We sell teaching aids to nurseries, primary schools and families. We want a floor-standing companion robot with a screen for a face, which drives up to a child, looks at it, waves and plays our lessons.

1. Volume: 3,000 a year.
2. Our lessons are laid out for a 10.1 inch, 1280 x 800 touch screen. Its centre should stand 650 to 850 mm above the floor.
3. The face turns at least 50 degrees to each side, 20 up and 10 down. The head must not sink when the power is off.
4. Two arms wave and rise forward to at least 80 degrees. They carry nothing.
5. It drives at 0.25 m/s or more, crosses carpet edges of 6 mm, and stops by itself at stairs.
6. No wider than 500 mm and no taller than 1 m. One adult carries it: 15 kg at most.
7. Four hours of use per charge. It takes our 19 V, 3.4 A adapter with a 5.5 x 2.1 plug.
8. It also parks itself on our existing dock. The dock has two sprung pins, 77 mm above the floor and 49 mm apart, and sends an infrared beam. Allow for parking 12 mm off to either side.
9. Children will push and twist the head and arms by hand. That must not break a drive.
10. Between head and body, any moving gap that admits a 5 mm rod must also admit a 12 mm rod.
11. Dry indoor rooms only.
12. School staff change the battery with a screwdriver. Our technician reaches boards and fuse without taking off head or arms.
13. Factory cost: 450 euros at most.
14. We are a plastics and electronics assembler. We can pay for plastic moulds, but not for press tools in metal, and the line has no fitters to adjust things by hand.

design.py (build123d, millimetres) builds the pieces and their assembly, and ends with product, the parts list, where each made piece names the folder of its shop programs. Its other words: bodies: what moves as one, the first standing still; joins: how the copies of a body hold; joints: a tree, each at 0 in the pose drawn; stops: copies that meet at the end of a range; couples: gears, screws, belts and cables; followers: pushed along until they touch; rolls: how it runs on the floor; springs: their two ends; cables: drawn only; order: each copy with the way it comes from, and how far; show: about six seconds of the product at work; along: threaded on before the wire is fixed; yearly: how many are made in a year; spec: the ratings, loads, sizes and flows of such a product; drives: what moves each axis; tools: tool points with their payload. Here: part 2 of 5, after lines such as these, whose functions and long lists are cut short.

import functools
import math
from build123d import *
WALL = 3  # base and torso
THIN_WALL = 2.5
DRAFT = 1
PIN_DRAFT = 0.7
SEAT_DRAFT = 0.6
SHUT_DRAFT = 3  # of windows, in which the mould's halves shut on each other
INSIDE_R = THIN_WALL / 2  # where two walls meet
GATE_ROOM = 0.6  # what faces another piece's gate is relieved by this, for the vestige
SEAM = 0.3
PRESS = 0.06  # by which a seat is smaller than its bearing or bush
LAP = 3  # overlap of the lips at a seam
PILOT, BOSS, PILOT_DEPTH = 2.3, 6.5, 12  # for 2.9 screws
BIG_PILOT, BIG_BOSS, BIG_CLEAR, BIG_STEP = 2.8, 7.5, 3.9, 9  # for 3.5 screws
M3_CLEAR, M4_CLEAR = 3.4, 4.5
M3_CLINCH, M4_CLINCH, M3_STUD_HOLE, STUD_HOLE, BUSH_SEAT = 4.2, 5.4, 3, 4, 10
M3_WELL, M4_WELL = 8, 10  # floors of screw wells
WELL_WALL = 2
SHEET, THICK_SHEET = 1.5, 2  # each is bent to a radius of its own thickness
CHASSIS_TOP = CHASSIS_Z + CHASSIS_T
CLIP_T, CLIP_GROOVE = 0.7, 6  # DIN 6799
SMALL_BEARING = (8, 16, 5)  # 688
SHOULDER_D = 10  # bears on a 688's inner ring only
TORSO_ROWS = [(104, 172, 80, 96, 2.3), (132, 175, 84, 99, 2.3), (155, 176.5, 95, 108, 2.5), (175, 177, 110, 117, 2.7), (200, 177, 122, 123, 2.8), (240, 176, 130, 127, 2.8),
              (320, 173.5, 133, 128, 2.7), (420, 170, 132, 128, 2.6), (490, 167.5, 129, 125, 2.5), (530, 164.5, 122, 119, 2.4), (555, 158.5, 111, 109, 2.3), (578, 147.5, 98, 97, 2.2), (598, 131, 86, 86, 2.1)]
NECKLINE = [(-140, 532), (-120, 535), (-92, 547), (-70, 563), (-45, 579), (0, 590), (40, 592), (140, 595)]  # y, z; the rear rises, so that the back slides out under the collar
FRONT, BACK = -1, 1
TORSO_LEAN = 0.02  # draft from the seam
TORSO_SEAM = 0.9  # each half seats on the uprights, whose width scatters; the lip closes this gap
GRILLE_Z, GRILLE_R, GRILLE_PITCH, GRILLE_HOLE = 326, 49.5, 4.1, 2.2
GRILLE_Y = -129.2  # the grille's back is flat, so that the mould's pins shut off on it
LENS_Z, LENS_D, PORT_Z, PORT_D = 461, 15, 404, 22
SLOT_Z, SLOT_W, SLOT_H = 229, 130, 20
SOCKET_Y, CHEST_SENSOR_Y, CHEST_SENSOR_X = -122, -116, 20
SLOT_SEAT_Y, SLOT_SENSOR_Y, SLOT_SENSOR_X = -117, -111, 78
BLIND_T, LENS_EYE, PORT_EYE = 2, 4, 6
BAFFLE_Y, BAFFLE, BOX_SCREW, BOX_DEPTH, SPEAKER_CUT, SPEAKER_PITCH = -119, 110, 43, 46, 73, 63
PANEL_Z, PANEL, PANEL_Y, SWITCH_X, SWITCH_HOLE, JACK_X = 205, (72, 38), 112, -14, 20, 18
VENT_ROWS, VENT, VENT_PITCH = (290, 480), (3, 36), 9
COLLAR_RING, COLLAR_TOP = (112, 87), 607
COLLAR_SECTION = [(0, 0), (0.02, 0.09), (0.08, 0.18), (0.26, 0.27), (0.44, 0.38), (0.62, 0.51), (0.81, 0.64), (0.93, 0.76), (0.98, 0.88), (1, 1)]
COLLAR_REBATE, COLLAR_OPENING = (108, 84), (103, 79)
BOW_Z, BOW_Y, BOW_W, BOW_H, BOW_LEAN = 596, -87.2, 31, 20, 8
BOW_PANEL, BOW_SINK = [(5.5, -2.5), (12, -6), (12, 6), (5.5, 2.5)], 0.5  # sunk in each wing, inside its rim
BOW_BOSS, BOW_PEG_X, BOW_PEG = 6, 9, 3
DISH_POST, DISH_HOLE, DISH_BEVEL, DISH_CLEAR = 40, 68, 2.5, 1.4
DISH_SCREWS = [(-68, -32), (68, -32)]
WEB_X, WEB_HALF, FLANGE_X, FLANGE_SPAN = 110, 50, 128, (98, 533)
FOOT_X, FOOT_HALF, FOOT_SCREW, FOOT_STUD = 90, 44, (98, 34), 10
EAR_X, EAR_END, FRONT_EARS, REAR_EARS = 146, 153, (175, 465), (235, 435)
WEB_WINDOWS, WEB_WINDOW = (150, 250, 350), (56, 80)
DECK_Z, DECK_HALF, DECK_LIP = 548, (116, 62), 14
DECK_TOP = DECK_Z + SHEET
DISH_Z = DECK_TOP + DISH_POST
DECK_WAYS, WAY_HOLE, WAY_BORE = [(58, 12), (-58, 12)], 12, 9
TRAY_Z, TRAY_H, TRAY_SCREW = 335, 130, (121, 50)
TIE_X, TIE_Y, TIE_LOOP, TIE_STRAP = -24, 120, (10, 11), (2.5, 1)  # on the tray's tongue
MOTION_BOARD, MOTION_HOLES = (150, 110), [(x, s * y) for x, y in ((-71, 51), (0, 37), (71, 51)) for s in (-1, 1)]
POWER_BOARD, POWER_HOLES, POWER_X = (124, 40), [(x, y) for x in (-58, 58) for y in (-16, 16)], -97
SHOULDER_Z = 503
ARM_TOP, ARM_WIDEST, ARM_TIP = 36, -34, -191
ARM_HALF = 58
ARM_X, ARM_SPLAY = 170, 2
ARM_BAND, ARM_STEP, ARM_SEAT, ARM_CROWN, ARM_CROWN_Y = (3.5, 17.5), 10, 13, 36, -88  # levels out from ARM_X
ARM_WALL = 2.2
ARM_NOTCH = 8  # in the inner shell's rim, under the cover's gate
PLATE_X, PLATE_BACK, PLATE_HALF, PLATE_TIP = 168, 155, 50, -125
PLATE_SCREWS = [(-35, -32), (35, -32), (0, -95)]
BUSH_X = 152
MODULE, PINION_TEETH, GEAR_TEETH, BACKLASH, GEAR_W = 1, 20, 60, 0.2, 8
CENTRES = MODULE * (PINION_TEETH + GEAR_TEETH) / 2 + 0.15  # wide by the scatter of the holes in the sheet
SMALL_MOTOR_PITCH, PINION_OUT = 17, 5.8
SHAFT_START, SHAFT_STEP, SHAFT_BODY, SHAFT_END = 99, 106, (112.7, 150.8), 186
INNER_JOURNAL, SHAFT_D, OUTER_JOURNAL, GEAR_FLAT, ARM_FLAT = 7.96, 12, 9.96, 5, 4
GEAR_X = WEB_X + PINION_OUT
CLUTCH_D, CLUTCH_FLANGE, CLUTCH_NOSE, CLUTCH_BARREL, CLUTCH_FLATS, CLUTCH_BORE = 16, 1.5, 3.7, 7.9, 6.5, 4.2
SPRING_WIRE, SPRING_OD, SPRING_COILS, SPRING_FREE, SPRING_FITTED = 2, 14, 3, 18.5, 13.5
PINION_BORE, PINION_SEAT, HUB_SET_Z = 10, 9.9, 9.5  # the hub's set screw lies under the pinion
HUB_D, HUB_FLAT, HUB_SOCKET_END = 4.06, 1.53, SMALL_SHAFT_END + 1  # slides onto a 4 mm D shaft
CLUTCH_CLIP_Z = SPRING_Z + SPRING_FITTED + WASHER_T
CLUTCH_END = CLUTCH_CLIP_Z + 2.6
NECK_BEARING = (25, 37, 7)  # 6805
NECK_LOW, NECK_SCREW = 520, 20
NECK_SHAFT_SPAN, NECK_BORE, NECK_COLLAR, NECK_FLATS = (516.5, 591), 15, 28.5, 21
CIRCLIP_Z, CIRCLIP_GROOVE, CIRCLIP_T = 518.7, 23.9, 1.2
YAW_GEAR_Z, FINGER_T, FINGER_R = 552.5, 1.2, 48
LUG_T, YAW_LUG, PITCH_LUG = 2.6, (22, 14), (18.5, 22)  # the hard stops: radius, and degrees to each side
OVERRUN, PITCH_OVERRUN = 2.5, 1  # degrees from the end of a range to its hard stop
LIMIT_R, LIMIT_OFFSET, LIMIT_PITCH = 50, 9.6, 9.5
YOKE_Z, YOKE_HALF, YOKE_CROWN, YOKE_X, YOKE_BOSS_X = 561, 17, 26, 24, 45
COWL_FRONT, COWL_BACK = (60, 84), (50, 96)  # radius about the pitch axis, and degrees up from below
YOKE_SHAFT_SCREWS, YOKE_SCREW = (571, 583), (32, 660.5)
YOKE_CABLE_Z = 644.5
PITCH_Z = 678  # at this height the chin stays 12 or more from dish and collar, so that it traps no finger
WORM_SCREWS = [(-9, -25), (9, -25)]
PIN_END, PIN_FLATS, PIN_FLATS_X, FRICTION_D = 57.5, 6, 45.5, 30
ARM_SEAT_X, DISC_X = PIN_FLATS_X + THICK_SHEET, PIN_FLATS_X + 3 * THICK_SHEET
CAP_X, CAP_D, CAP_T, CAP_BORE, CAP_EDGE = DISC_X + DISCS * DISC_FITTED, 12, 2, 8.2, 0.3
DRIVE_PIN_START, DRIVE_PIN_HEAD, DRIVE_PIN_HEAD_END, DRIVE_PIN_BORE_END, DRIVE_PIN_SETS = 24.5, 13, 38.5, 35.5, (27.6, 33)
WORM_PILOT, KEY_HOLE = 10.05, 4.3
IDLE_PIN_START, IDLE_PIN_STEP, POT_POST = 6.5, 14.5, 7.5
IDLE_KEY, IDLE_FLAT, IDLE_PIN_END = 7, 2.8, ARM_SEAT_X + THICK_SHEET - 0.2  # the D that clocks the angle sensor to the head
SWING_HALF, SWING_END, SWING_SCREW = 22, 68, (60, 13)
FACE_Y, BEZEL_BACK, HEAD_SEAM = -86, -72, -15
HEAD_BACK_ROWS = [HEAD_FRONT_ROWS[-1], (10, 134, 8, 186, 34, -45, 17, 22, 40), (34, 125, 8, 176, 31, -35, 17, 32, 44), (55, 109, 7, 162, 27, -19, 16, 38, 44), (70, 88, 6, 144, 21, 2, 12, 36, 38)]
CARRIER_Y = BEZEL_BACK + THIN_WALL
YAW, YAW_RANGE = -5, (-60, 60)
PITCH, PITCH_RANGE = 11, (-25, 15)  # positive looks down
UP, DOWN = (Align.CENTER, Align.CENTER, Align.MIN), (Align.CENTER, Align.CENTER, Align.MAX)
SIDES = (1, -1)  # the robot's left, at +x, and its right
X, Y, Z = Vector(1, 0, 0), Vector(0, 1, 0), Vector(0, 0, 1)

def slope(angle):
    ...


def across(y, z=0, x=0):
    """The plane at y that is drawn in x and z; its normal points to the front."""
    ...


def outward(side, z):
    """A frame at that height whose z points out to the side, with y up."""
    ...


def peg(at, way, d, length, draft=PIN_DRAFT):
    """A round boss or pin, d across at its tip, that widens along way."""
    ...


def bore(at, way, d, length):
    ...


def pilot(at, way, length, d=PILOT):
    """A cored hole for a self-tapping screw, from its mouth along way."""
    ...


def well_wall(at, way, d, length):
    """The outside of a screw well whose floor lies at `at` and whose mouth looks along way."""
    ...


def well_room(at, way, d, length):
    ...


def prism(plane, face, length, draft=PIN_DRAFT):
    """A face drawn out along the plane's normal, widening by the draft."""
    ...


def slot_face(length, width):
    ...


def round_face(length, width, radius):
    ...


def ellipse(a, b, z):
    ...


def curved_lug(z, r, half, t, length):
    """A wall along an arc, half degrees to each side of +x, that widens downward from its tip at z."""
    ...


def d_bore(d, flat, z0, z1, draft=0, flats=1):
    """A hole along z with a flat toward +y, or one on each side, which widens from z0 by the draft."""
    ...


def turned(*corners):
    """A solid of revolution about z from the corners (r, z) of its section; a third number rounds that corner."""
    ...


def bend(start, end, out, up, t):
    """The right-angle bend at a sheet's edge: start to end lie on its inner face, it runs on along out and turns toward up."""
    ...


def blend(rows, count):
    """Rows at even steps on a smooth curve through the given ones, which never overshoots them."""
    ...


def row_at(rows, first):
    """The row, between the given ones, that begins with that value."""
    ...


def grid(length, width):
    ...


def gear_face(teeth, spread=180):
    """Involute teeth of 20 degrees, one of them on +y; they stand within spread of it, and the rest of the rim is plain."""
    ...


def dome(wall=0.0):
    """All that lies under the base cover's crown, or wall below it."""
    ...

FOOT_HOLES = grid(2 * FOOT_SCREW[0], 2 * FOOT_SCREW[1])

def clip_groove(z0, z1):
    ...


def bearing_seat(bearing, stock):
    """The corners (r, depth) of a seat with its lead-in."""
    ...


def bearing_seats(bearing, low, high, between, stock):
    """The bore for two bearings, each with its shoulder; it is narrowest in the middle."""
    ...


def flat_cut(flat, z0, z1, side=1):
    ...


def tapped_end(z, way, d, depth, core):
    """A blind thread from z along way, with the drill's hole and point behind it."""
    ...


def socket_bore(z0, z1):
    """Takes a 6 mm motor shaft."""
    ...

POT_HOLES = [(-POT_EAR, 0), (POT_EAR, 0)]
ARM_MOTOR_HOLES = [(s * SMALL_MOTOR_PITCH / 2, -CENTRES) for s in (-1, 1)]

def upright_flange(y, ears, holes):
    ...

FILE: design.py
def make_left_upright():
    t, (low, high) = SHEET, FLANGE_SPAN
    foot, top, half = CHASSIS_TOP + 2 * t, DECK_Z - 2 * t, WEB_HALF - 2 * t
    with BuildPart() as upright:
        with BuildSketch(Plane.YZ.offset(WEB_X)):
            with Locations((0, (foot + top) / 2)):
                Rectangle(2 * FOOT_HALF, top - foot)
            with Locations((0, (low + high) / 2)):
                Rectangle(2 * half, high - low)
            with Locations(*[(0, z) for z in WEB_WINDOWS]):
                RectangleRounded(*WEB_WINDOW, 15, mode=Mode.SUBTRACT)
            for places, d in (([(0, 0)], BUSH_SEAT), ([(0, -CENTRES)], 7.2), (ARM_MOTOR_HOLES, M3_CLEAR), (POT_HOLES + PLATE_SCREWS, M3_CLINCH)):
                with Locations(*[(y, z + SHOULDER_Z) for y, z in places]):
                    Circle(d / 2, mode=Mode.SUBTRACT)
        extrude(amount=t)
        for s in (-1, 1):
            add(bend((WEB_X + t, s * half, low), (WEB_X + t, s * half, high), s * Y, X, t))
        add(upright_flange(t - WEB_HALF, FRONT_EARS, [((EAR_X, z), BIG_CLEAR) for z in FRONT_EARS]))
        add(upright_flange(WEB_HALF, REAR_EARS, [((EAR_X, z), M3_CLINCH) for z in REAR_EARS] + [((TRAY_SCREW[0], TRAY_Z + s * TRAY_SCREW[1]), M3_CLINCH) for s in (-1, 1)]))
        for z, way, level, d in ((foot, -Z, CHASSIS_TOP, STUD_HOLE), (top, Z, DECK_Z - t, M4_CLINCH)):
            add(bend((WEB_X, -FOOT_HALF, z), (WEB_X, FOOT_HALF, z), way, -X, t))
            with BuildSketch(Plane.XY.offset(level)) as tab:
                with Locations(((FOOT_X + WEB_X - t) / 2, 0)):
                    Rectangle(WEB_X - t - FOOT_X, 2 * FOOT_HALF)
                fillet(tab.vertices().group_by(Axis.X)[0], 3)
                with Locations(*FOOT_HOLES[2:]):
                    Circle(d / 2, mode=Mode.SUBTRACT)
            extrude(amount=t)
    return upright.part


def make_right_upright():
    with BuildPart() as upright:
        add(mirror(make_left_upright(), Plane.YZ, mode=Mode.PRIVATE))
    return upright.part


def limit_place(side):
    """A yaw limit switch lies on the deck, its lever square to the gear's finger at the end of the range."""
    turn = Pos(0, 0, DECK_TOP) * Rot(0, 0, side * YAW_RANGE[1]) * Pos(side * LIMIT_OFFSET, -LIMIT_R)
    return turn * Plane((0, 0, 0), Y, side * Z).location


LIMIT_HOLES = [tuple((limit_place(side) * Pos(s * LIMIT_PITCH / 2, 0)).position)[:2] for side in (-1, 1) for s in (-1, 1)]
DISH_HOLES = [(s * x, s * y) for s in (1, -1) for x, y in DISH_SCREWS]
NECK_HOLES = grid(2 * NECK_SCREW, 2 * NECK_SCREW)
YAW_MOTOR_HOLES = [(s * SMALL_MOTOR_PITCH / 2, CENTRES) for s in (-1, 1)]


def make_deck():
    t, (x, y) = SHEET, DECK_HALF
    with BuildPart() as deck:
        with BuildSketch(Plane.XY.offset(DECK_Z)):
            Rectangle(2 * x, 2 * (y - 2 * t))
            for places, d in (([(0, 0)], 34), ([(0, CENTRES)], 7.2), (NECK_HOLES + YAW_MOTOR_HOLES, M3_CLEAR), (FOOT_HOLES, M4_CLEAR), (DISH_HOLES, M3_CLINCH), (LIMIT_HOLES, 1.7), (DECK_WAYS, WAY_HOLE)):
                with Locations(*places):
                    Circle(d / 2, mode=Mode.SUBTRACT)
            SlotArc(Edge.make_circle(YAW_LUG[0], start_angle=270 - YAW_LUG[1], end_angle=270 + YAW_LUG[1]), LUG_T + 0.9, mode=Mode.SUBTRACT)  # the yaw stop stands through this
        extrude(amount=t)
        for s in (-1, 1):
            add(bend((-x, s * (y - 2 * t), DECK_Z), (x, s * (y - 2 * t), DECK_Z), s * Y, -Z, t))
            with Locations((0, s * (y - t / 2), DECK_Z - t)):
                Box(2 * x, t, DECK_LIP - 2 * t, align=DOWN)
    return deck.part


POWER_POSTS = [(POWER_X + y, -x) for x, y in POWER_HOLES]


def make_board_tray():
    """Carries both boards, and braces the uprights. The neck's cables are tied to its tongue."""
    with BuildPart() as tray:
        with BuildSketch():
            RectangleRounded(2 * FLANGE_X, TRAY_H, 5)
            with Locations((TIE_X, TIE_Y + 7)):
                RectangleRounded(TIE_LOOP[0] + 4, TIE_Y, 2, align=(Align.CENTER, Align.MAX))
            with Locations(*[(TIE_X + s * (TIE_LOOP[0] / 2 + 2), TIE_Y) for s in SIDES]):
                Rectangle(4, TIE_STRAP[0] + 1, mode=Mode.SUBTRACT)
            RectangleRounded(100, 56, 15, mode=Mode.SUBTRACT)
            for places, d in ((grid(2 * TRAY_SCREW[0], 2 * TRAY_SCREW[1]), M3_CLEAR), (MOTION_HOLES + POWER_POSTS, M3_CLINCH)):
                with Locations(*places):
                    Circle(d / 2, mode=Mode.SUBTRACT)
        extrude(amount=SHEET)
    return tray.part

# ---------------------------------------------------------------- torso

FINE_TORSO, FINE_NECKLINE = blend(TORSO_ROWS, 200), blend(NECKLINE, 100)


def torso_point(z, angle):
    """On the skin at that height; the angle runs from +x through the back."""
    _, a, front, back, n = row_at(FINE_TORSO, z)
    c, s = math.cos(math.radians(angle)), math.sin(math.radians(angle))
    r = (abs(c) ** n + abs(s) ** n) ** (-1 / n)
    return Vector(a * r * c * (1 - TORSO_LEAN * abs(r * s)), (back if s > 0 else front) * r * s, z)


def torso_depth(x, z, side):
    """How far the skin stands from the seam."""
    _, a, front, back, n = row_at(FINE_TORSO, z)
    return (back if side > 0 else front) * (1 - abs(x / a) ** n) ** (1 / n)


@functools.cache
def torso_body(side, wall=0.0):
    """Half the torso as one solid, or the room that lies wall inside it. It runs on past the seam."""
    past, angles, sections = LAP + 2 + (wall > 0), [side * 180 * k / 14 for k in range(15)], []
    heights = [row[0] for row in blend(TORSO_ROWS, 30)]
    heights[0], heights[-1] = heights[0] - (wall > 0), heights[-1] + (wall > 0)
    for z in heights:
        points = []
        for k, angle in enumerate(angles):
            point = torso_point(z, angle)
            along = torso_point(z, angles[min(k + 1, 14)]) - torso_point(z, angles[max(k - 1, 0)])
            normal = side * along.cross(torso_point(z + 4, angle) - torso_point(z - 4, angle)).normalized()
            point -= Vector(normal.X, normal.Y, 0) * (wall / (1 - normal.Z**2))
            points.append(Vector(point.X + (past * TORSO_LEAN * 1.3) * ((k == 0) - (k == 14)), -side * past, z) if k in (0, 14) else point)
        step = abs(points[1].Y - points[0].Y)
        ways = [Vector(-1.4 * TORSO_LEAN, way * side, 0) * step for way in (1, -1)]
        sections.append(Wire([Edge.make_spline(points, ways, parameters=list(range(15)), scale=False), Edge.make_line(points[-1], points[0])]))
    return Solid.make_loft(sections)


@functools.cache
def over_neckline():
    """All that lies above the joint of torso and collar."""
    line = [tuple(row) for row in blend(NECKLINE, 15)]
    with BuildPart() as above:
        with BuildSketch(Plane.YZ):
            with BuildLine():
                Spline(*line)
                Polyline(line[-1], (300, line[-1][1] + 5), (300, 800), (-300, 800), (-300, line[0][1] - 10), line[0])
            make_face()
        extrude(amount=300, both=True)
    return above.part


def shoulder_place(side):
    return outward(side, SHOULDER_Z)


def shoulder_openings():
    return [shoulder_place(side) * Solid.extrude(Face(egg(Plane.XY.offset(EAR_END - 3), -0.5, PLATE_HALF, PLATE_TIP)), (0, 0, 150)) for side in (-1, 1)]


def slab(y0, y1):
    return Solid.make_box(1000, abs(y1 - y0), 1400, Plane((-500, min(y0, y1), -400)))


def grille_holes():
    steps = [(k - 11.5) * GRILLE_PITCH for k in range(24)]
    return [(x, GRILLE_Z + z) for x in steps for z in steps if math.hypot(x, z) < GRILLE_R]


def window_plug(grow, y=SLOT_SEAT_Y):
    """The slot window's outline, drawn from y out through the chest."""
    return prism(across(y, SLOT_Z), slot_face(SLOT_W + 2 * grow, SLOT_H + 2 * grow), 25, -PIN_DRAFT)


CHEST_PORTS = ((LENS_Z, LENS_D), (PORT_Z, PORT_D))
BOX_SCREWS = [(x, GRILLE_Z + z) for x, z in grid(2 * BOX_SCREW, 2 * BOX_SCREW)]
CHEST_BOSSES = ([(x, BAFFLE_Y, z) for x, z in BOX_SCREWS] + [(s * CHEST_SENSOR_X, CHEST_SENSOR_Y, z) for z, _ in CHEST_PORTS for s in (-1, 1)]
                + [(s * SLOT_SENSOR_X, SLOT_SENSOR_Y, SLOT_Z) for s in (-1, 1)])
FRONT_BOSSES = [(s * EAR_X, -WEB_HALF, z) for s in (-1, 1) for z in FRONT_EARS]
REAR_WELLS = [(s * EAR_X, WEB_HALF, z) for s in (-1, 1) for z in REAR_EARS]


def chest_openings():
    return [peg((0, SOCKET_Y + 1, z), -Y, d + 0.3, 20, SEAT_DRAFT) for z, d in CHEST_PORTS] + [prism(across(SLOT_SEAT_Y + 1, SLOT_Z), slot_face(SLOT_W + 0.3, SLOT_H + 0.3), 25, SEAT_DRAFT)]


def front_boss(at):
    """Cored right down to the chest's wall, so that it leaves no sink mark. Its hole is stepped, for a stiff core pin."""
    with BuildPart() as boss:
        add(peg(at, -Y, BIG_BOSS - 0.5, 40, SEAT_DRAFT))
        add([pilot(at, -Y, 40, BIG_PILOT), pilot(at, -Y, BIG_STEP, BIG_CLEAR)], mode=Mode.SUBTRACT)
    return boss.part


def make_torso_front():
    with BuildPart() as room:
        add(torso_body(FRONT, WALL))
        add([peg((0, BAFFLE_Y, GRILLE_Z), -Y, 2 * GRILLE_R + 7, 25), prism(across(SLOT_SEAT_Y, SLOT_Z), slot_face(SLOT_W + 4, SLOT_H + 4), 25),
             *(peg((0, SOCKET_Y, z), -Y, d + 4, 20) for z, d in CHEST_PORTS), *(peg(at, -Y, BOSS, 30) for at in CHEST_BOSSES), *map(front_boss, FRONT_BOSSES)], mode=Mode.SUBTRACT)
        add(peg((0, BAFFLE_Y, GRILLE_Z), -Y, 2 * GRILLE_R + 4.2, BAFFLE_Y - GRILLE_Y, -PIN_DRAFT))  # leaves a ring, on which the loudspeaker's box stands
    with BuildPart() as rebate:  # leaves the inner lip standing past the seam
        add(slab(0, 20))
        add(torso_body(FRONT, WALL / 2 + 0.15), mode=Mode.SUBTRACT)
        add(slab(LAP, 20))
    with BuildPart() as shell:
        add(torso_body(FRONT))
        add(rebate.part, mode=Mode.SUBTRACT)
        add(room.part, mode=Mode.SUBTRACT)
        add([dome(-0.4), over_neckline(), *shoulder_openings()], mode=Mode.SUBTRACT)
        pilots = [pilot(at, -Y, torso_depth(abs(at[0]) + PILOT / 2, at[2], FRONT) - 2.6 + at[1]) for at in CHEST_BOSSES]
        add([*chest_openings(), *pilots, *(peg((x, GRILLE_Y + 1, z), -Y, GRILLE_HOLE - 0.15, 2 * WALL, DRAFT) for x, z in grille_holes())], mode=Mode.SUBTRACT)
    return shell.part


def port_panel(wall=0.0):
    """The recess for switch and jack, or the outside of its wall."""
    with BuildPart() as panel:
        add(prism(Plane((0, PANEL_Y - wall, PANEL_Z), X, Y), round_face(PANEL[0] + 2 * wall, PANEL[1] + 2 * wall, 8 + wall), 30, 3))
        fillet(panel.edges().group_by(Axis.Y)[0], INSIDE_R + wall)
    return panel.part


def back_pockets():
    """What is open from behind: screw wells and the port panel."""
    return [port_panel(), *(well_room(at, Y, M3_WELL, 70) for at in REAR_WELLS)]


def make_torso_back():
    with BuildPart() as room:
        add(torso_body(BACK, WALL))
        add([port_panel(THIN_WALL), *(well_wall(at, Y, M3_WELL, 70) for at in REAR_WELLS)], mode=Mode.SUBTRACT)
        fillet(room.faces().sort_by(SortBy.AREA)[-1].inner_wires().edges(), INSIDE_R / 2)  # roots of panel and wells
    with BuildPart() as rebate:  # takes the front's lip
        add(torso_body(BACK, WALL / 2 - 0.15))
        add(slab(-20, LAP + TORSO_SEAM), mode=Mode.INTERSECT)
    with BuildPart() as shell:
        add(torso_body(BACK))
        add(room.part, mode=Mode.SUBTRACT)
        add(slab(-20, TORSO_SEAM), mode=Mode.SUBTRACT)
        add(rebate.part, mode=Mode.SUBTRACT)
        add([dome(-0.4), over_neckline(), *shoulder_openings(), *back_pockets()], mode=Mode.SUBTRACT)
        with BuildSketch(across(PANEL_Y + 5)):
            with Locations(*[(0, z) for z in VENT_ROWS]), GridLocations(VENT_PITCH, 0, 9, 1):
                SlotOverall(*VENT[::-1], rotation=90)
        extrude(amount=-25, mode=Mode.SUBTRACT)
        add([bore((SWITCH_X, PANEL_Y, PANEL_Z), -Y, SWITCH_HOLE, WALL), bore((JACK_X, PANEL_Y, PANEL_Z), -Y, 8.2, WALL), *(bore(at, Y, M3_CLEAR, WALL) for at in REAR_WELLS)], mode=Mode.SUBTRACT)
    return shell.part


def chest_cap(z, d):
    """A flanged window, fitted from inside, that stands level with the chest; its origin lies on the socket's end."""
    r, h = d / 2, torso_depth(0, z, FRONT) + SOCKET_Y
    with BuildPart() as cap:
        add(turned((0, h), (r - 0.7, h - 0.2), (r - 0.1, h - 0.8), (r, 0), (r + 2, 0), (r + 2, -1.5), (r - 1.5, -1.5), (r - 1.7, h - 1.9), (0, h - 1.7)))
    return cap.part


def make_chest_lens():
    return chest_cap(LENS_Z, LENS_D)


def make_chest_port():
    return chest_cap(PORT_Z, PORT_D)


def blind_outline(z, d):
    """From the sensor's board up into the window's cup, and 0.3 into its face."""
    r, h, board = d / 2, torso_depth(0, z, FRONT) + SOCKET_Y, SOCKET_Y - CHEST_SENSOR_Y
    side = [(r + 1, board), (r + 1, -1.5), (r - 1.5, -1.5), (r - 1.7, h - 1.5)]
    return [(round(x, 1), round(y, 1)) for x, y in (*side, *((-x, y) for x, y in side[::-1]))]


def chest_blind(z, d):
    """Stands between sender and receiver, so that the window mirrors no light from one to the other."""
    with BuildPart() as blind:
        with BuildSketch():
            Polygon(*blind_outline(z, d), align=None)
        extrude(amount=BLIND_T / 2, both=True)
    return blind.part


def make_lens_blind():
    return chest_blind(LENS_Z, LENS_D)


def make_port_blind():
    return chest_blind(PORT_Z, PORT_D)


def window_room(side, front, corner=0):
    with BuildPart() as room:
        add(torso_body(FRONT, front))
        add(window_plug(-side, SLOT_SEAT_Y + 3), mode=Mode.INTERSECT)
        if corner:
            fillet(room.faces().sort_by(Axis.Y)[0].edges(), corner)
    return room.part


def make_slot_window():
    with BuildPart() as window:
        add(torso_body(FRONT))
        add(window_plug(0), mode=Mode.INTERSECT)
        with BuildSketch(across(SLOT_SEAT_Y)):
            with Locations((0, SLOT_Z)):
                SlotOverall(SLOT_W + 5, SLOT_H + 5)
        extrude(amount=-2)
        add(window_room(2, WALL, 1), mode=Mode.SUBTRACT)
    return window.part


def make_speaker_box():
    r, t = SPEAKER_CUT / 2, THIN_WALL
    with BuildPart() as box:
        with BuildSketch():
            RectangleRounded(BAFFLE, BAFFLE, 12)
            with Locations(*grid(2 * BOX_SCREW, 2 * BOX_SCREW)):
                Circle(M3_CLEAR / 2, mode=Mode.SUBTRACT)
        extrude(amount=-t)
        add(turned((0, -1), (r + 2 * t, -1), (r + 2 * t, -t), (r + t, -t, INSIDE_R), (r + t - 1, -BOX_DEPTH - t, INSIDE_R + t), (0, -BOX_DEPTH - t)))
        add([peg((x, y, -10), Z, BOSS, 9) for x, y in grid(SPEAKER_PITCH, SPEAKER_PITCH)])
        add(turned((0, 0), (r, 0), (r - 1, -BOX_DEPTH, INSIDE_R), (0, -BOX_DEPTH)), mode=Mode.SUBTRACT)
        add([bore((0, -r + 6, -BOX_DEPTH), -Z, 5, t), *(pilot((x, y, 0), -Z, 10) for x, y in grid(SPEAKER_PITCH, SPEAKER_PITCH))], mode=Mode.SUBTRACT)
    return box.part


@functools.cache
def collar_body(wall=0.0):
    """Swept from the neckline up to the ring, with a bead along its edge and an upright band at the top."""
    lows, highs = [], []
    for k in range(36):
        angle, z = 10 * k, COLLAR_TOP - 40
        for _ in range(40):
            z += (row_at(FINE_NECKLINE, torso_point(z, angle).Y)[1] - 2 - wall - z) / 2
        edge = torso_point(z, angle)
        ring = Vector(COLLAR_RING[0] * math.cos(math.radians(angle)), (COLLAR_RING[1] - wall) * math.sin(math.radians(angle)), COLLAR_TOP - 1.9 * wall)
        out = Vector(edge.X, edge.Y, 0).normalized()
        lean = (torso_point(z - 1, angle) - torso_point(z + 1, angle)).dot(out) / 2
        lows.append(edge - out * (wall * (lean + math.hypot(1, lean))))
        highs.append(ring)
    loop = lambda points: Wire([Edge.make_spline(points, periodic=True, parameters=list(range(37)))])
    rings = [loop([Vector(a.X + (b.X - a.X) * inward, a.Y + (b.Y - a.Y) * inward, a.Z + (b.Z - a.Z) * upward) for a, b in zip(lows, highs)]) for inward, upward in COLLAR_SECTION]
    foot = loop([Vector(p.X, p.Y, NECKLINE[0][1] - 20 - wall) for p in lows])
    faces = [Face(foot), *Shell.make_loft([foot, rings[0]], ruled=True).faces(), *Shell.make_loft(rings).faces(), Face(rings[-1])]
    return Solid(Shell(faces)).fix()


BOW_AT = Pos(0, BOW_Y, BOW_Z) * Rot(-BOW_LEAN, 0, 0) * across(0).location
BOW_HOLES = [(0, BOW_BOSS), (-BOW_PEG_X, BOW_PEG), (BOW_PEG_X, BOW_PEG)]


def bow_seat():
    """The flat that is cut into the collar's front, on which the bow tie lies without a gap."""
    return BOW_AT * Solid.make_box(2 * BOW_W, 2 * BOW_H, 10, Plane((-BOW_W, -BOW_H / 2 - 0.5, 0)))


def bow_backing():
    """Keeps the wall behind that flat 3 thick, and flat for the screw's washer."""
    return BOW_AT * prism(Plane((0, 1, -WALL)), Face(Wire.make_polygon([(-11, -11), (11, -11), (13, 11), (-13, 11)])), WALL + 4, 10)


def collar_room(wall):
    with BuildPart() as room:
        add(collar_body(wall))
        add(bow_backing(), mode=Mode.SUBTRACT)
    return room.part


def collar_moulding():
    with BuildPart() as collar:
        add(collar_body())
        add(over_neckline(), mode=Mode.INTERSECT)
        add([collar_room(THIN_WALL), bow_seat()], mode=Mode.SUBTRACT)
        with BuildSketch(Plane.XY.offset(COLLAR_TOP)):
            Ellipse(*COLLAR_REBATE)
        extrude(amount=-THIN_WALL, mode=Mode.SUBTRACT)
        with BuildSketch(Plane.XY.offset(COLLAR_TOP)):
            Ellipse(*COLLAR_OPENING)
        extrude(amount=-8, mode=Mode.SUBTRACT)
    return collar.part


def make_collar():
    with BuildPart() as collar:
        add(collar_moulding())
        add([BOW_AT * bore((x, 0, 1), -Z, d, WALL + 2) for x, d in BOW_HOLES], mode=Mode.SUBTRACT)
    return collar.part


def make_bow_tie():
    """A screw from inside the collar holds it by its boss; two pegs keep it level."""
    x, y, r, boss = BOW_W / 2, BOW_H / 2, BOW_PEG / 2 - 0.05, WALL - 0.1
    with BuildPart() as bow:
        with BuildSketch() as wings:
            Polygon((0, y - 6), (1 - x, y + 1.5), (-x - 0.5, 0), (1 - x, -y - 1.5), (0, 6 - y), (x - 1, -y - 1.5), (x + 0.5, 0), (x - 1, y + 1.5), align=None)
            fillet(wings.vertices(), 3)
        extrude(amount=1, taper=DRAFT)
        extrude(bow.faces().sort_by(Axis.Z)[-1], amount=1.5, taper=30)
        with BuildSketch(Plane.XY.offset(2.5 - BOW_SINK)) as panels:
            with PolarLocations(0, 2):
                Polygon(*BOW_PANEL, align=None)
            fillet(panels.vertices(), 1)
        extrude(amount=BOW_SINK, taper=-30, mode=Mode.SUBTRACT)
        add(turned((0, 1), (4, 1), (3.7, 3.8), (2.6, 4.8), (0, 5)))  # knot
        add(peg((0, 0, -boss), Z, BOW_BOSS - 0.2, boss, SEAT_DRAFT))
        with Locations((-BOW_PEG_X, 0), (BOW_PEG_X, 0)):
            add(turned((0, 1), (r, 1), (r, -2), (r - 0.4, -2.5), (0, -2.5)))
        add(pilot((0, 0, -boss), Z, 6.3), mode=Mode.SUBTRACT)
    return bow.part


def dish_body(wall=0.0):
    """The bowl, or its room, whose rim is bevelled away under the chin."""
    a, b = (size - DISH_CLEAR - wall for size in COLLAR_OPENING)
    bevel = DISH_BEVEL * (wall > 0)
    rim = [ellipse(a + 0.6 + 2.6 * bevel, b + 0.6 + 2.6 * bevel, COLLAR_TOP), *([ellipse(a + 0.7 + 2.6 * bevel, b + 0.7 + 2.6 * bevel, COLLAR_TOP + 1)] if wall else [])]
    bowl = Solid.make_loft([ellipse(a - 2, b - 2, DISH_Z + wall), ellipse(a, b, COLLAR_TOP - THIN_WALL), *rim], ruled=True)
    return bowl.fillet(INSIDE_R + THIN_WALL - wall, bowl.edges().group_by(Axis.Z)[0])


def make_neck_dish():
    """Front or rear half of the black dish under the head; its rim holds the collar down."""
    with BuildPart() as dish:
        with BuildSketch(Plane.XY.offset(COLLAR_TOP)):
            Ellipse(COLLAR_REBATE[0] - SEAM, COLLAR_REBATE[1] - SEAM)
        extrude(amount=-THIN_WALL)
        add(dish_body())
        fillet(dish.faces().filter_by(Plane.XY).sort_by(Axis.Z)[1].inner_wires().edges(), INSIDE_R)  # under the rim
        add(dish_body(THIN_WALL), mode=Mode.SUBTRACT)
        add([bore((0, 0, DISH_Z - 1), Z, DISH_HOLE, 6), *(bore((x, y, DISH_Z), Z, M3_CLEAR, WALL) for x, y in DISH_SCREWS)], mode=Mode.SUBTRACT)
        add(dish_joint(), mode=Mode.SUBTRACT)
    return dish.part


def dish_joint():
    """Takes the other half away, leaving a face with draft."""
    edge = [(-SEAM / 2, COLLAR_TOP + 1), (-SEAM / 2 - 0.3, DISH_Z - 1), (150, DISH_Z - 1), (150, COLLAR_TOP + 1)]
    return Solid.extrude(Face(Wire.make_polygon([(-150, y, z) for y, z in edge])), (300, 0, 0))


# ---------------------------------------------------------------- shoulders and arms


def splayed(z):
    """The plane that cuts the shoulder's shaft at z and leans out toward the arm's tip."""
    return Plane((0, 0, z), X, (0, slope(ARM_SPLAY), 1))


def egg(plane, inset=0.0, half=ARM_HALF, tip=ARM_TIP, share=1.0):
    """A flipper's outline: two half ellipses. share shrinks it toward the crown."""
    middle = ARM_CROWN_Y + (ARM_WIDEST - ARM_CROWN_Y) * share
    centre = plane.shift_origin(plane.from_local_coords((0, middle, 0)))
    ends = ((ARM_TOP - ARM_WIDEST, 0, 180), (ARM_WIDEST - tip, 180, 360))
    return Wire([Edge.make_ellipse((half - inset) * share, (length - inset) * share, centre, start, end) for length, start, end in ends])


def flipper(*steps):
    """A solid through outlines, each a level out from ARM_X and an inset."""
    return Solid.make_loft([egg(splayed(ARM_X + level), inset) for level, inset in steps], ruled=True)


def plate_body(wall=0.0):
    rings = [(Plane.XY.offset(PLATE_BACK - (wall > 0)), wall), (splayed(PLATE_X - 2 - wall / 2), 0.3 + wall), (splayed(PLATE_X - wall), 2.3 + wall / 2)]
    return Solid.make_loft([egg(plane, inset, PLATE_HALF, PLATE_TIP) for plane, inset in rings], ruled=True)


def plate_pockets():
    return [well_room((x, y, WEB_X + SHEET), Z, M3_WELL - 0.5, 70) for x, y in PLATE_SCREWS]


def make_shoulder_plate():
    foot = WEB_X + SHEET
    with BuildPart() as plate:
        add(plate_body())
        add(plate_body(THIN_WALL), mode=Mode.SUBTRACT)
        add([well_wall((x, y, foot), Z, M3_WELL - 0.5, PLATE_X - 1 - y * slope(ARM_SPLAY) - foot) for x, y in PLATE_SCREWS])
        add(peg((0, 0, BUSH_X), Z, 17, PLATE_X - 1 - BUSH_X))
        fillet([edge for face in plate.faces().filter_by(GeomType.PLANE).filter_by(lambda f: f.center().Z > PLATE_BACK + 1) for edge in face.inner_wires().edges()], INSIDE_R)  # roots of wells and hub
        add(turned((0, BUSH_X), (6.3, BUSH_X), (6 - PRESS / 2, BUSH_X + 0.4), (6 - PRESS / 2, BUSH_X + 6.5), (5.6, BUSH_X + 6.5), (5.4, PLATE_X + 1), (0, PLATE_X + 1)), mode=Mode.SUBTRACT)
        add([*plate_pockets(), *(bore((x, y, foot), Z, M3_CLEAR, WALL) for x, y in PLATE_SCREWS)], mode=Mode.SUBTRACT)
    return plate.part


def arm_barbs():
    with BuildPart() as barbs:
        add(flipper((ARM_STEP + 0.1, 2.4), (ARM_STEP + 0.8, 2.4), (ARM_SEAT, 3.3)))
        with BuildSketch(Plane.XY.offset(ARM_X)):
            with Locations((0, -12), (0, -70), (0, -125)):
                Rectangle(3 * ARM_HALF, 14)
        extrude(amount=ARM_CROWN, mode=Mode.INTERSECT)
    return barbs.part


def arm_inner_room(wall):
    return flipper((wall, 14 + wall / 4), (ARM_BAND[0] + 0.8 * wall, 3.3 + 0.9 * wall), (ARM_SEAT + (wall > 0), 3.1 + 0.85 * wall))


def make_arm_inner():
    with BuildPart() as room:
        add(arm_inner_room(ARM_WALL))
        fillet(room.edges().filter_by(GeomType.ELLIPSE).group_by(Axis((0, 0, 0), splayed(0).z_dir), tol_digits=2)[1], ARM_WALL / 2)
    with BuildPart() as inner:
        add(arm_inner_room(0))
        add(arm_barbs())
        add([room.part, prism(splayed(ARM_X + ARM_SEAT - GATE_ROOM), Pos(0, ARM_TOP) * Face.make_rect(ARM_NOTCH, 2 * ARM_NOTCH), 2 * GATE_ROOM, SHUT_DRAFT)], mode=Mode.SUBTRACT)
        add(peg((0, 0, SHAFT_END + THIN_WALL), -Z, 15.5, SHAFT_END + THIN_WALL - ARM_X - 1))
        for angle, reach in ((0, 30), (180, 30), (90, 20), (245, 75), (270, 135), (295, 75)):  # gussets
            rings = [[Rot(0, 0, angle) * Pos(x, y) for x, y in ((6.5, -w), (r, -w), (r, w), (6.5, w))] for w, r in ((0.9, reach), (0.65, 7 + reach / 5))]
            foot = [(p.position.X, p.position.Y, ARM_X + 1.2 - p.position.Y * slope(ARM_SPLAY)) for p in rings[0]]
            add(Solid.make_loft([Wire.make_polygon(foot), Wire.make_polygon([p.position + Z * SHAFT_END for p in rings[1]])], ruled=True))
        add([d_bore(10, ARM_FLAT + 0.01, SHAFT_END, ARM_X - 2, SEAT_DRAFT, 2), peg((0, 0, ARM_X + 0.7), -Z, 10.4, 2, 30), bore((0, 0, SHAFT_END), Z, M4_CLEAR, THIN_WALL)], mode=Mode.SUBTRACT)
    return inner.part


def make_arm_band():
    low, high = ARM_BAND
    with BuildPart() as band:
        add(flipper((low, 0.2), (ARM_STEP, 0), (high, 0.2)))
        add(flipper((low - 1, 2.75), (ARM_STEP, 2.9)), mode=Mode.SUBTRACT)
        add(flipper((ARM_STEP, 2.2), (high + 1, 2.08)), mode=Mode.SUBTRACT)  # the barbs catch on this step
    return band.part


def arm_dome(wall=0.0):
    inset, rim = 2.3 + wall, ARM_BAND[1] + 0.5 - 0.6 * wall
    shares = (1, 0.88, 0.73, 0.55, 0.33, 0.08)
    with BuildPart() as crown:
        add(Solid.make_loft([egg(splayed(ARM_X + rim + (ARM_CROWN - wall - rim) * (1 - s * s)), inset, share=s) for s in shares]))
        add(flipper((ARM_SEAT - (wall > 0), inset - 0.08), (rim, inset)))
    return crown.part


def make_arm_cover():
    with BuildPart() as room:
        add(arm_dome(ARM_WALL))
        fillet(room.edges().group_by(Axis((0, 0, 0), splayed(0).z_dir), tol_digits=1)[2], ARM_WALL / 2)
    with BuildPart() as cover:
        add(arm_dome())
        add(room.part, mode=Mode.SUBTRACT)
    return cover.part


SHAFT_PROFILE = [(1.7, SHAFT_START), (2, SHAFT_START + 0.3), (2, SHAFT_STEP), (INNER_JOURNAL / 2 - 0.5, SHAFT_STEP), (INNER_JOURNAL / 2, SHAFT_STEP + 0.5), (INNER_JOURNAL / 2, SHAFT_BODY[0]), (SHAFT_D / 2 - 0.4, SHAFT_BODY[0]), (SHAFT_D / 2, SHAFT_BODY[0] + 0.4),
                 (SHAFT_D / 2, SHAFT_BODY[1]), (OUTER_JOURNAL / 2, SHAFT_BODY[1]), (OUTER_JOURNAL / 2, SHAFT_END - 0.5), (OUTER_JOURNAL / 2 - 0.5, SHAFT_END)]

def make_shoulder_shaft():  # its body stands between the flanges of the two bushes
    with BuildPart() as shaft:
        add(turned((0, SHAFT_START), *SHAFT_PROFILE, (0, SHAFT_END)))
        add(tapped_end(SHAFT_END, -1, 4, 9, 3.3), mode=Mode.SUBTRACT)
        add([flat_cut(*flat, side) for flat in ((GEAR_FLAT, SHAFT_BODY[0], GEAR_X + GEAR_W), (ARM_FLAT, PLATE_X, SHAFT_END)) for side in SIDES], mode=Mode.SUBTRACT)
        add(flat_cut(1.5, SHAFT_START, SHAFT_STEP - 0.5), mode=Mode.SUBTRACT)
    return shaft.part


def web_recess(inner, outer, mouth, floor):
    """The ring that is cored out of a gear between hub and rim."""
    return turned((inner, mouth), (outer, mouth), (outer - 0.15, floor), (inner + 0.15, floor))


def make_shoulder_gear():  # keyed to the shaft's flats, between their ends and the inner bush
    hub, top, r = SHAFT_BODY[0], GEAR_X + GEAR_W, SHAFT_D / 2 + THIN_WALL
    with BuildPart() as gear:
        extrude(Plane.XY.offset(GEAR_X) * gear_face(GEAR_TEETH), amount=GEAR_W)
        add(web_recess(r, 26.3, GEAR_X, top - THIN_WALL), mode=Mode.SUBTRACT)
        add(peg((0, 0, GEAR_X), -Z, 2 * r, GEAR_X - hub, -DRAFT))
        add([d_bore(SHAFT_D + 0.05, GEAR_FLAT + 0.03, top, hub, SEAT_DRAFT, 2)], mode=Mode.SUBTRACT)
    return gear.part


HUB_GROOVE, HUB_FLATS_Z, HUB_MOUTH = (CLUTCH_CLIP_Z - 0.1, CLUTCH_CLIP_Z + CLIP_T), PINION_OUT + GEAR_W - 0.5, 4.6
HUB_PROFILE = [(3, CLUTCH_NOSE), (3.6, PINION_OUT - CLUTCH_FLANGE), (CLUTCH_D / 2, PINION_OUT - CLUTCH_FLANGE), (CLUTCH_D / 2, PINION_OUT), (PINION_SEAT / 2, PINION_OUT), (PINION_SEAT / 2, HUB_FLATS_Z - 0.3), (PINION_SEAT / 2 - 0.3, HUB_FLATS_Z),
               (CLUTCH_BARREL / 2, HUB_FLATS_Z), (CLUTCH_BARREL / 2, CLUTCH_END - 0.4), (CLUTCH_BARREL / 2 - 0.4, CLUTCH_END)]


def make_clutch_hub():
    """Its mouth seats where the motor's flat ends. A set screw holds it, so that it comes off to free the motor's screws."""
    r = CLUTCH_BORE / 2
    with BuildPart() as hub:
        add(turned((0, CLUTCH_NOSE + HUB_MOUTH / 2), (HUB_MOUTH / 2, CLUTCH_NOSE), *HUB_PROFILE, (r, CLUTCH_END), (r, HUB_SOCKET_END), (0, HUB_SOCKET_END - r * slope(31))))
        add([d_bore(HUB_D, HUB_FLAT, CLUTCH_NOSE, HUB_SOCKET_END), clip_groove(*HUB_GROOVE), bore((0, 0, HUB_SET_Z), Y, 3, PINION_SEAT)], mode=Mode.SUBTRACT)
        add([flat_cut(CLUTCH_FLATS / 2, HUB_FLATS_Z, CLUTCH_END, side) for side in SIDES], mode=Mode.SUBTRACT)
    return hub.part


def keyed_washer(d, flats):
    with BuildPart() as washer:
        Cylinder(d / 2, THICK_SHEET, align=UP)
        add(d_bore(8.2, flats / 2 + 0.1, 0, THICK_SHEET, flats=2), mode=Mode.SUBTRACT)
    return washer.part


def make_clutch_plate():
    return keyed_washer(CLUTCH_D, CLUTCH_FLATS)


def make_clutch_spring():
    with BuildPart() as spring:
        Cylinder(SPRING_OD / 2, SPRING_FITTED, align=UP)
        Cylinder(SPRING_OD / 2 - SPRING_WIRE, SPRING_FITTED, align=UP, mode=Mode.SUBTRACT)
    return spring.part


def pinion_bore(z0, z1):
    return bore((0, 0, z0), Z, PINION_BORE, z1 - z0)


def make_pinion():  # gripped between the hub's flange and the clutch plate, so that a forced arm or head slips and spares the gearbox
    with BuildPart() as pinion:
        extrude(gear_face(PINION_TEETH), amount=GEAR_W)
        add([pinion_bore(0, GEAR_W), turned((0, 0), (PINION_BORE / 2 + 0.3, 0), (PINION_BORE / 2, 0.3), (0, 0.3))], mode=Mode.SUBTRACT)
    return pinion.part


# ---------------------------------------------------------------- neck


def make_neck_housing(stock=0):
    """Its lug, which stands up through the deck, is the yaw's hard stop."""
    seat = NECK_BEARING[1]
    with BuildPart() as housing:
        with BuildSketch(Plane.XY.offset(DECK_Z)):
            RectangleRounded(2 * NECK_SCREW + 10, 2 * NECK_SCREW + 10, 5)
        extrude(amount=-WALL)
        add([peg((0, 0, NECK_LOW), Z, seat + 5, DECK_Z - NECK_LOW - 1), *(peg((x, y, DECK_Z - 10), Z, BOSS, 9) for x, y in NECK_HOLES)])
        add(Rot(0, 0, -90) * curved_lug(YAW_GEAR_Z + 5, *YAW_LUG, LUG_T, YAW_GEAR_Z + 5 - DECK_Z))
        add(bearing_seats(NECK_BEARING, NECK_LOW, DECK_Z, seat - 2.4, stock), mode=Mode.SUBTRACT)
        add([pilot((x, y, DECK_Z), -Z, 10) for x, y in NECK_HOLES], mode=Mode.SUBTRACT)
    return housing.part


NECK_R = NECK_BEARING[0] / 2
NECK_PROFILE = [(NECK_R - 0.5, NECK_SHAFT_SPAN[0]), (NECK_R, NECK_SHAFT_SPAN[0] + 0.5), (NECK_R, DECK_Z), (NECK_COLLAR / 2, DECK_Z), (NECK_COLLAR / 2, YAW_GEAR_Z), (NECK_R, YAW_GEAR_Z), (NECK_R, NECK_SHAFT_SPAN[1] - 0.5), (NECK_R - 0.5, NECK_SHAFT_SPAN[1])]


def make_neck_shaft():
    """Hollow, for the head's cables; its flats face along y."""
    (low, high), r = NECK_SHAFT_SPAN, NECK_BORE / 2
    with BuildPart() as shaft:
        add(turned((r, low + 1), (r + 1, low), *NECK_PROFILE, (r + 1, high), (r, high - 1)))
        add(turned((CIRCLIP_GROOVE / 2, CIRCLIP_Z - 0.1), (15, CIRCLIP_Z - 0.1), (15, CIRCLIP_Z + CIRCLIP_T), (CIRCLIP_GROOVE / 2, CIRCLIP_Z + CIRCLIP_T)), mode=Mode.SUBTRACT)
        add([flat_cut(NECK_FLATS / 2, YAW_GEAR_Z, high, side) for side in (-1, 1)], mode=Mode.SUBTRACT)
        add([bore((0, -15, z), Y, 3, 30) for z in YOKE_SHAFT_SCREWS], mode=Mode.SUBTRACT)
    return shaft.part


def make_yaw_gear():
    """A sector. Its springy finger works the limit switches, and two ribs under its web meet the hard stop just beyond them."""
    top, (r, half) = YAW_GEAR_Z + GEAR_W, YAW_LUG
    rib = YAW_RANGE[1] + OVERRUN + half + math.degrees((LUG_T + THIN_WALL) / 2 / r)
    with BuildPart() as gear:
        extrude(Plane.XY.offset(YAW_GEAR_Z) * gear_face(GEAR_TEETH, 78), amount=GEAR_W)
        add(web_recess(15, 26.3, YAW_GEAR_Z, top - THIN_WALL), mode=Mode.SUBTRACT)
        add([prism(Plane((s * 15.2, 0, top - THIN_WALL), X, -Z), round_face(4, 15, 0.4), GEAR_W) for s in SIDES], mode=Mode.SUBTRACT)  # keeps the hub's wall even at the flats
        with PolarLocations(19.5, 2, rib - 90, 2 * (360 - 2 * rib)), Locations((0, 0, YAW_GEAR_Z)):
            Box(15, THIN_WALL, GEAR_W - 1, align=UP)
        with BuildSketch(Plane.XY.offset(YAW_GEAR_Z)):  # backs both ribs
            SlotArc(Edge.make_circle(r - 1, start_angle=rib - 90, end_angle=270 - rib), 2)
        extrude(amount=GEAR_W - 1)
        with Locations((0, -FINGER_R, top)):
            Box(FINGER_T, FINGER_R - 28, GEAR_W, align=(Align.CENTER, Align.MIN, Align.MAX))
        with BuildSketch(Plane.XY.offset(YAW_GEAR_Z)):
            Circle(NECK_R + 0.05)
            Rectangle(NECK_FLATS + 0.1, 30, mode=Mode.INTERSECT)
        extrude(amount=GEAR_W, mode=Mode.SUBTRACT)
    return gear.part


def yoke_body(side, wall=0.0):
    """Half the neck yoke: z across it from the joint, y up from the pitch axis. Its cowl, round about that axis, keeps the head's slot shut to fingers."""
    half, low, crown = YOKE_HALF - wall, YOKE_Z - PITCH_Z + wall, YOKE_CROWN - wall
    ends = []
    for way, (r, angle) in zip(SIDES, (COWL_BACK, COWL_FRONT)[::side]):
        at = lambda a, r=r - wall, way=way: (way * r * math.sin(a), -r * math.cos(a))
        root, tip = math.asin(half / (r - wall)), math.radians(angle)
        tangent = tip + math.acos(YOKE_CROWN / r)  # of the line from the cowl's tip to the crown
        tip = tangent - math.acos(crown / (r - wall))
        ends.append(((way * half, low), at(root), at((root + tip) / 2), at(tip), at(tangent, crown)))
    with BuildPart() as body:
        with BuildSketch() as outline:
            with BuildLine():
                for foot, root, middle, tip, top in ends:
                    Line(foot, root)
                    ThreePointArc(root, middle, tip)
                    Line(tip, top)
                ThreePointArc(ends[0][-1], (0, crown), ends[1][-1])
                Line(ends[0][0], ends[1][0])
            make_face()
            for k, r in ((0, 6 - wall), (1, 2 + wall), (3, 6 - wall)):
                fillet(outline.vertices().filter_by(lambda v: any(math.dist((v.X, v.Y), end[k]) < 0.01 for end in ends)), r)
        extrude(amount=YOKE_X - wall, taper=DRAFT)
        fillet(body.edges().group_by(Axis.Z)[-1], 4.5 - wall)
    return body.part


def yoke_flange():
    """Half the disc that turns in the dish's hole, and shuts it."""
    r, y = DISH_HOLE / 2 - 2, DISH_Z + THIN_WALL / 2 - PITCH_Z
    with BuildPart() as flange:
        add(prism(Plane((0, y, 0)), Face.make_rect(3 * r, THIN_WALL), r + 1, -SEAT_DRAFT))
        add(peg((0, y - THIN_WALL, 0), Y, 2 * r, 2 * THIN_WALL, 0), mode=Mode.INTERSECT)
    return flange.part


def shaft_well(grow, floor):
    low, high = YOKE_SHAFT_SCREWS
    return prism(Plane((0, (low + high) / 2 - PITCH_Z, floor)), slot_face(M3_WELL + 2 * grow, high - low + M3_WELL + 2 * grow), YOKE_X)


def shaft_notch():
    """Its end below the yoke leans, since the mould's halves shut there."""
    foot = YOKE_Z - PITCH_Z
    return bore((0, foot - 3, 0), Y, 2 * NECK_R + 0.4, 9).split(Plane((0, foot - 2, 0), X, (0, 1, -slope(SHUT_DRAFT))))


YOKE_SCREWS = [(s * YOKE_SCREW[0], YOKE_SCREW[1] - PITCH_Z) for s in (-1, 1)]
YOKE_JOINT = 5  # the motor half's bosses reach this far into the sensor half


def yoke_half(side, inside, stock, way):
    """What both halves share: the bearing boss, the pitch stop, and the well that seats on the neck shaft's flat. way lists the corners (r, z) of the pin's way up to the bearing."""
    _, seat, width = SMALL_BEARING
    stop_top = ARM_SEAT_X + THICK_SHEET + 0.5
    with BuildPart() as room:
        add(yoke_body(side, WALL))
        add([shaft_well(WELL_WALL, NECK_FLATS / 2), *inside], mode=Mode.SUBTRACT)
    with BuildPart() as half:
        add([yoke_body(side), yoke_flange()])
        add(room.part, mode=Mode.SUBTRACT)
        add(peg((0, 0, YOKE_BOSS_X), -Z, seat + 5.4, YOKE_BOSS_X - YOKE_X + 1))
        stop = Rot(0, 0, 90 - 90 * side + side * sum(PITCH_RANGE) / 2)
        add(stop * curved_lug(stop_top, *PITCH_LUG, LUG_T, stop_top - YOKE_X + 1))
        add(stop * prism(Plane((PITCH_LUG[0] - 4.5, 0, YOKE_BOSS_X - 1), X, -Z), round_face(9, 1.8, 0.5), YOKE_BOSS_X - YOKE_X, SEAT_DRAFT))
        add(turned((0, YOKE_X - WALL), *way, (7.4, YOKE_BOSS_X - width), *((r, YOKE_BOSS_X - z) for r, z in bearing_seat(SMALL_BEARING, stock)[::-1]), (0, YOKE_BOSS_X)), mode=Mode.SUBTRACT)
        add([shaft_well(0, NECK_FLATS / 2 + WALL), shaft_notch(), *(bore((0, z - PITCH_Z, NECK_FLATS / 2), Z, M3_CLEAR, WALL) for z in YOKE_SHAFT_SCREWS)], mode=Mode.SUBTRACT)
    return half.part


def yoke_reliefs():
    """Core the screw bosses out from the far side."""
    return [peg((x, y, PILOT_DEPTH - YOKE_JOINT), Z, 3, YOKE_X) for x, y in YOKE_SCREWS]


def key_place(z):
    """On the boss, over a set screw of the drive pin, with z pointing out."""
    return Rot(0, 0, PITCH) * Plane((0, SMALL_BEARING[1] / 2 + 3.5, z), z_dir=Y).location


def make_yoke_motor_half(stock=0):
    """The pilot for the gearbox's boss is bored with the bearing's seat. The key holes are drilled, so the moulding, which has stock, lacks them."""
    r = WORM_PILOT / 2 - stock
    with BuildPart() as half:
        add(yoke_half(1, [peg((x, y, 0), Z, 5.8, YOKE_X, SEAT_DRAFT) for x, y in YOKE_SCREWS], stock, [(r, YOKE_X - WALL), (r, YOKE_X), (7.2, YOKE_X)]))
        add([peg((x, y, -YOKE_JOINT), Z, 5.7, YOKE_JOINT, SEAT_DRAFT) for x, y in YOKE_SCREWS])
        add([*yoke_reliefs(), *(pilot((x, y, -YOKE_JOINT), Z, PILOT_DEPTH) for x, y in YOKE_SCREWS), *(bore((x, y, YOKE_X), -Z, M3_CLEAR, WALL) for x, y in WORM_SCREWS)], mode=Mode.SUBTRACT)
        if not stock:
            add([key_place(z) * bore((0, 0, 0), -Z, KEY_HOLE, 6) for z in DRIVE_PIN_SETS], mode=Mode.SUBTRACT)
    return half.part


def yoke_pockets():
    return [well_room((x, y, YOKE_JOINT), Z, 6.6, YOKE_X) for x, y in YOKE_SCREWS]


SENSOR_WAY = [(8.5, YOKE_X - WALL), (8.3, YOKE_BOSS_X - 8), (7.3, YOKE_BOSS_X - 8)]


def make_yoke_sensor_half(stock=0):
    post = YOKE_X - WALL - POT_POST
    with BuildPart() as half:
        add(yoke_half(-1, [*(well_wall((x, y, YOKE_JOINT), Z, 6.6, YOKE_X) for x, y in YOKE_SCREWS), *(peg((x, y, post), Z, BOSS, POT_POST + 2) for x, y in POT_HOLES)], stock, SENSOR_WAY))
        add([*yoke_pockets(), *(bore((x, y, YOKE_JOINT), Z, M3_CLEAR, WALL) for x, y in YOKE_SCREWS)], mode=Mode.SUBTRACT)
        add([pilot((x, y, post), Z, POT_POST + 1.2) for x, y in POT_HOLES], mode=Mode.SUBTRACT)
        with BuildSketch(Plane.XY.offset(YOKE_X)):  # the cables leave here
            with Locations((0, YOKE_CABLE_Z - PITCH_Z)):
                SlotOverall(24, 12)
        extrude(amount=-WALL, mode=Mode.SUBTRACT)
    return half.part


PIN_SHOULDER = YOKE_BOSS_X - SMALL_BEARING[2]
PIN_JOURNAL = [(SHOULDER_D / 2, PIN_SHOULDER), (4, PIN_SHOULDER)]
DRIVE_PIN_PROFILE = [(DRIVE_PIN_HEAD / 2 - 0.5, DRIVE_PIN_START), (DRIVE_PIN_HEAD / 2, DRIVE_PIN_START + 0.5), (DRIVE_PIN_HEAD / 2, DRIVE_PIN_HEAD_END), (SHOULDER_D / 2, DRIVE_PIN_HEAD_END), *PIN_JOURNAL, (4, PIN_END - 0.4), (3.6, PIN_END)]
IDLE_PIN_PROFILE = [(1.7, IDLE_PIN_START), (2, IDLE_PIN_START + 0.3), (2, IDLE_PIN_STEP), (SHOULDER_D / 2 - 0.5, IDLE_PIN_STEP), (SHOULDER_D / 2, IDLE_PIN_STEP + 0.5), *PIN_JOURNAL,
                    (4, ARM_SEAT_X), (IDLE_KEY / 2, ARM_SEAT_X), (IDLE_KEY / 2, IDLE_PIN_END - 0.3), (IDLE_KEY / 2 - 0.3, IDLE_PIN_END)]


def make_drive_pin():
    with BuildPart() as pin:
        add(turned((0, DRIVE_PIN_START), *DRIVE_PIN_PROFILE, (0, PIN_END)))
        add([socket_bore(DRIVE_PIN_START, DRIVE_PIN_BORE_END), tapped_end(PIN_END, -1, 4, 8, 3.3), *(bore((0, 0, z), Y, 4, DRIVE_PIN_HEAD) for z in DRIVE_PIN_SETS)], mode=Mode.SUBTRACT)
        add([flat_cut(PIN_FLATS / 2, PIN_FLATS_X, PIN_END, side) for side in (-1, 1)], mode=Mode.SUBTRACT)
    return pin.part


def make_idle_pin():
    """Its two flats face the same way: one turns the angle sensor, the other keys the idle arm."""
    with BuildPart() as pin:
        add(turned((0, IDLE_PIN_START), *IDLE_PIN_PROFILE, (0, IDLE_PIN_END)))
        add([tapped_end(IDLE_PIN_END, -1, 4, 9, 3.3), flat_cut(1.5, IDLE_PIN_START, IDLE_PIN_STEP - 0.5), flat_cut(IDLE_FLAT, ARM_SEAT_X, IDLE_PIN_END)], mode=Mode.SUBTRACT)
    return pin.part


def make_friction_washer():
    """Keyed to the drive pin. Two of them grip the swing arm, so that a forced head slips and spares the worm."""
    return keyed_washer(FRICTION_D, PIN_FLATS)


def make_pin_cap():
    """Screwed home on the drive pin's end; its rim then holds the disc springs at their set length."""
    with BuildPart() as cap:
        add(turned((CAP_D / 2 - CAP_EDGE, PIN_END + CAP_T), (CAP_D / 2, PIN_END + CAP_T - CAP_EDGE), (CAP_D / 2, CAP_X), (CAP_BORE / 2, CAP_X), (CAP_BORE / 2, PIN_END), (M4_CLEAR / 2, PIN_END), (M4_CLEAR / 2, PIN_END + CAP_T)))
    return cap.part


SWING_BORE = 8.1


def pitch_arm(hole):
    """Carries the head on a pitch pin. The yoke's stop stands in its notch."""
    t, front, (r, half) = THICK_SHEET, CARRIER_Y + SHEET, PITCH_LUG
    swing = half + math.degrees(LUG_T / 2 / r) + (PITCH_RANGE[1] - PITCH_RANGE[0]) / 2 + PITCH_OVERRUN
    with BuildSketch() as notch:
        Polygon((0, 0), (SWING_END, -SWING_END * slope(swing)), (SWING_END, SWING_END * slope(swing)), align=None)
        Circle(r - 3, mode=Mode.SUBTRACT)
    with BuildPart() as arm:
        with BuildSketch(Plane.YZ.offset(ARM_SEAT_X)):
            Circle(SWING_HALF)
            with Locations(((front + 2 * t) / 2, 0)):
                Rectangle(-front - 2 * t, 2 * SWING_HALF)
            add([hole, notch.sketch], mode=Mode.SUBTRACT)
        extrude(amount=t)
        add(bend((ARM_SEAT_X + t, front + 2 * t, -SWING_HALF), (ARM_SEAT_X + t, front + 2 * t, SWING_HALF), -Y, X, t))
        with BuildSketch(across(front)) as flange:
            with Locations(((ARM_SEAT_X + 2 * t + SWING_END) / 2, 0)):
                Rectangle(SWING_END - ARM_SEAT_X - 2 * t, 2 * SWING_HALF)
            fillet(flange.vertices().group_by(Axis.X)[-1], 3)
            with Locations(*SWING_HOLES[2:]):
                Circle(M3_CLEAR / 2, mode=Mode.SUBTRACT)
        extrude(amount=-t)
    return arm.part


def make_swing_arm():
    with BuildSketch() as hole:
        Circle(SWING_BORE / 2)
    return pitch_arm(hole.sketch)


def make_idle_arm():
    with BuildSketch() as hole:
        Circle(IDLE_KEY / 2 + 0.05)
        with Locations((0, -IDLE_FLAT - 0.05)):
            Rectangle(IDLE_KEY, IDLE_KEY, align=(Align.CENTER, Align.MAX), mode=Mode.SUBTRACT)
    return pitch_arm(hole.sketch)


SWING_HOLES = grid(2 * SWING_SCREW[0], 2 * SWING_SCREW[1])

# ---------------------------------------------------------------- head


def head_outline(y, half, bulge, top, brow, bottom, chin, upper, lower):
    x, high, low = half - bulge, top - brow, bottom + chin
    with BuildSketch(across(y)) as outline:
        with BuildLine():
            ThreePointArc((x, low), (half, (low + high) / 2), (x, high))
            ThreePointArc((x, high), (0, top), (-x, high))
            ThreePointArc((-x, high), (-half, (low + high) / 2), (-x, low))
            ThreePointArc((-x, low), (0, bottom), (x, low))
        make_face()
        for z, radius in ((high, upper), (low, lower)):
            fillet(outline.vertices().filter_by(lambda v: abs(v.Y - z) + abs(abs(v.X) - x) < 0.01), radius)
    return outline.sketch.face().outer_wire()


def inset(row, d, y=None):
    _, half, bulge, top, brow, bottom, chin, upper, lower = row
    return row[0] if y is None else y, half - d, bulge, top - d, brow - 0.2 * d, bottom + d, chin - 0.1 * d, max(upper - d, 1.2), lower - d


def head_body(rows, wall=0.0, ruled=False):
    """A solid through the rows, or the room that lies wall inside its sides."""
    leans = [(b[1] - a[1]) / (b[0] - a[0]) for a, b in zip([rows[0], *rows], [*rows[1:], rows[-1]])]
    return Solid.make_loft([head_outline(*inset(row, wall * math.hypot(1, lean))) for row, lean in zip(rows, leans)], ruled)


def head_lip(d):
    """The head's outline at its seam, d smaller, drawn out on both sides of the seam."""
    return head_body([inset(HEAD_BACK_ROWS[0], d + grow, HEAD_SEAM + y) for y, grow in ((-1, 0), (LAP + SEAM, 0.02))], ruled=True)
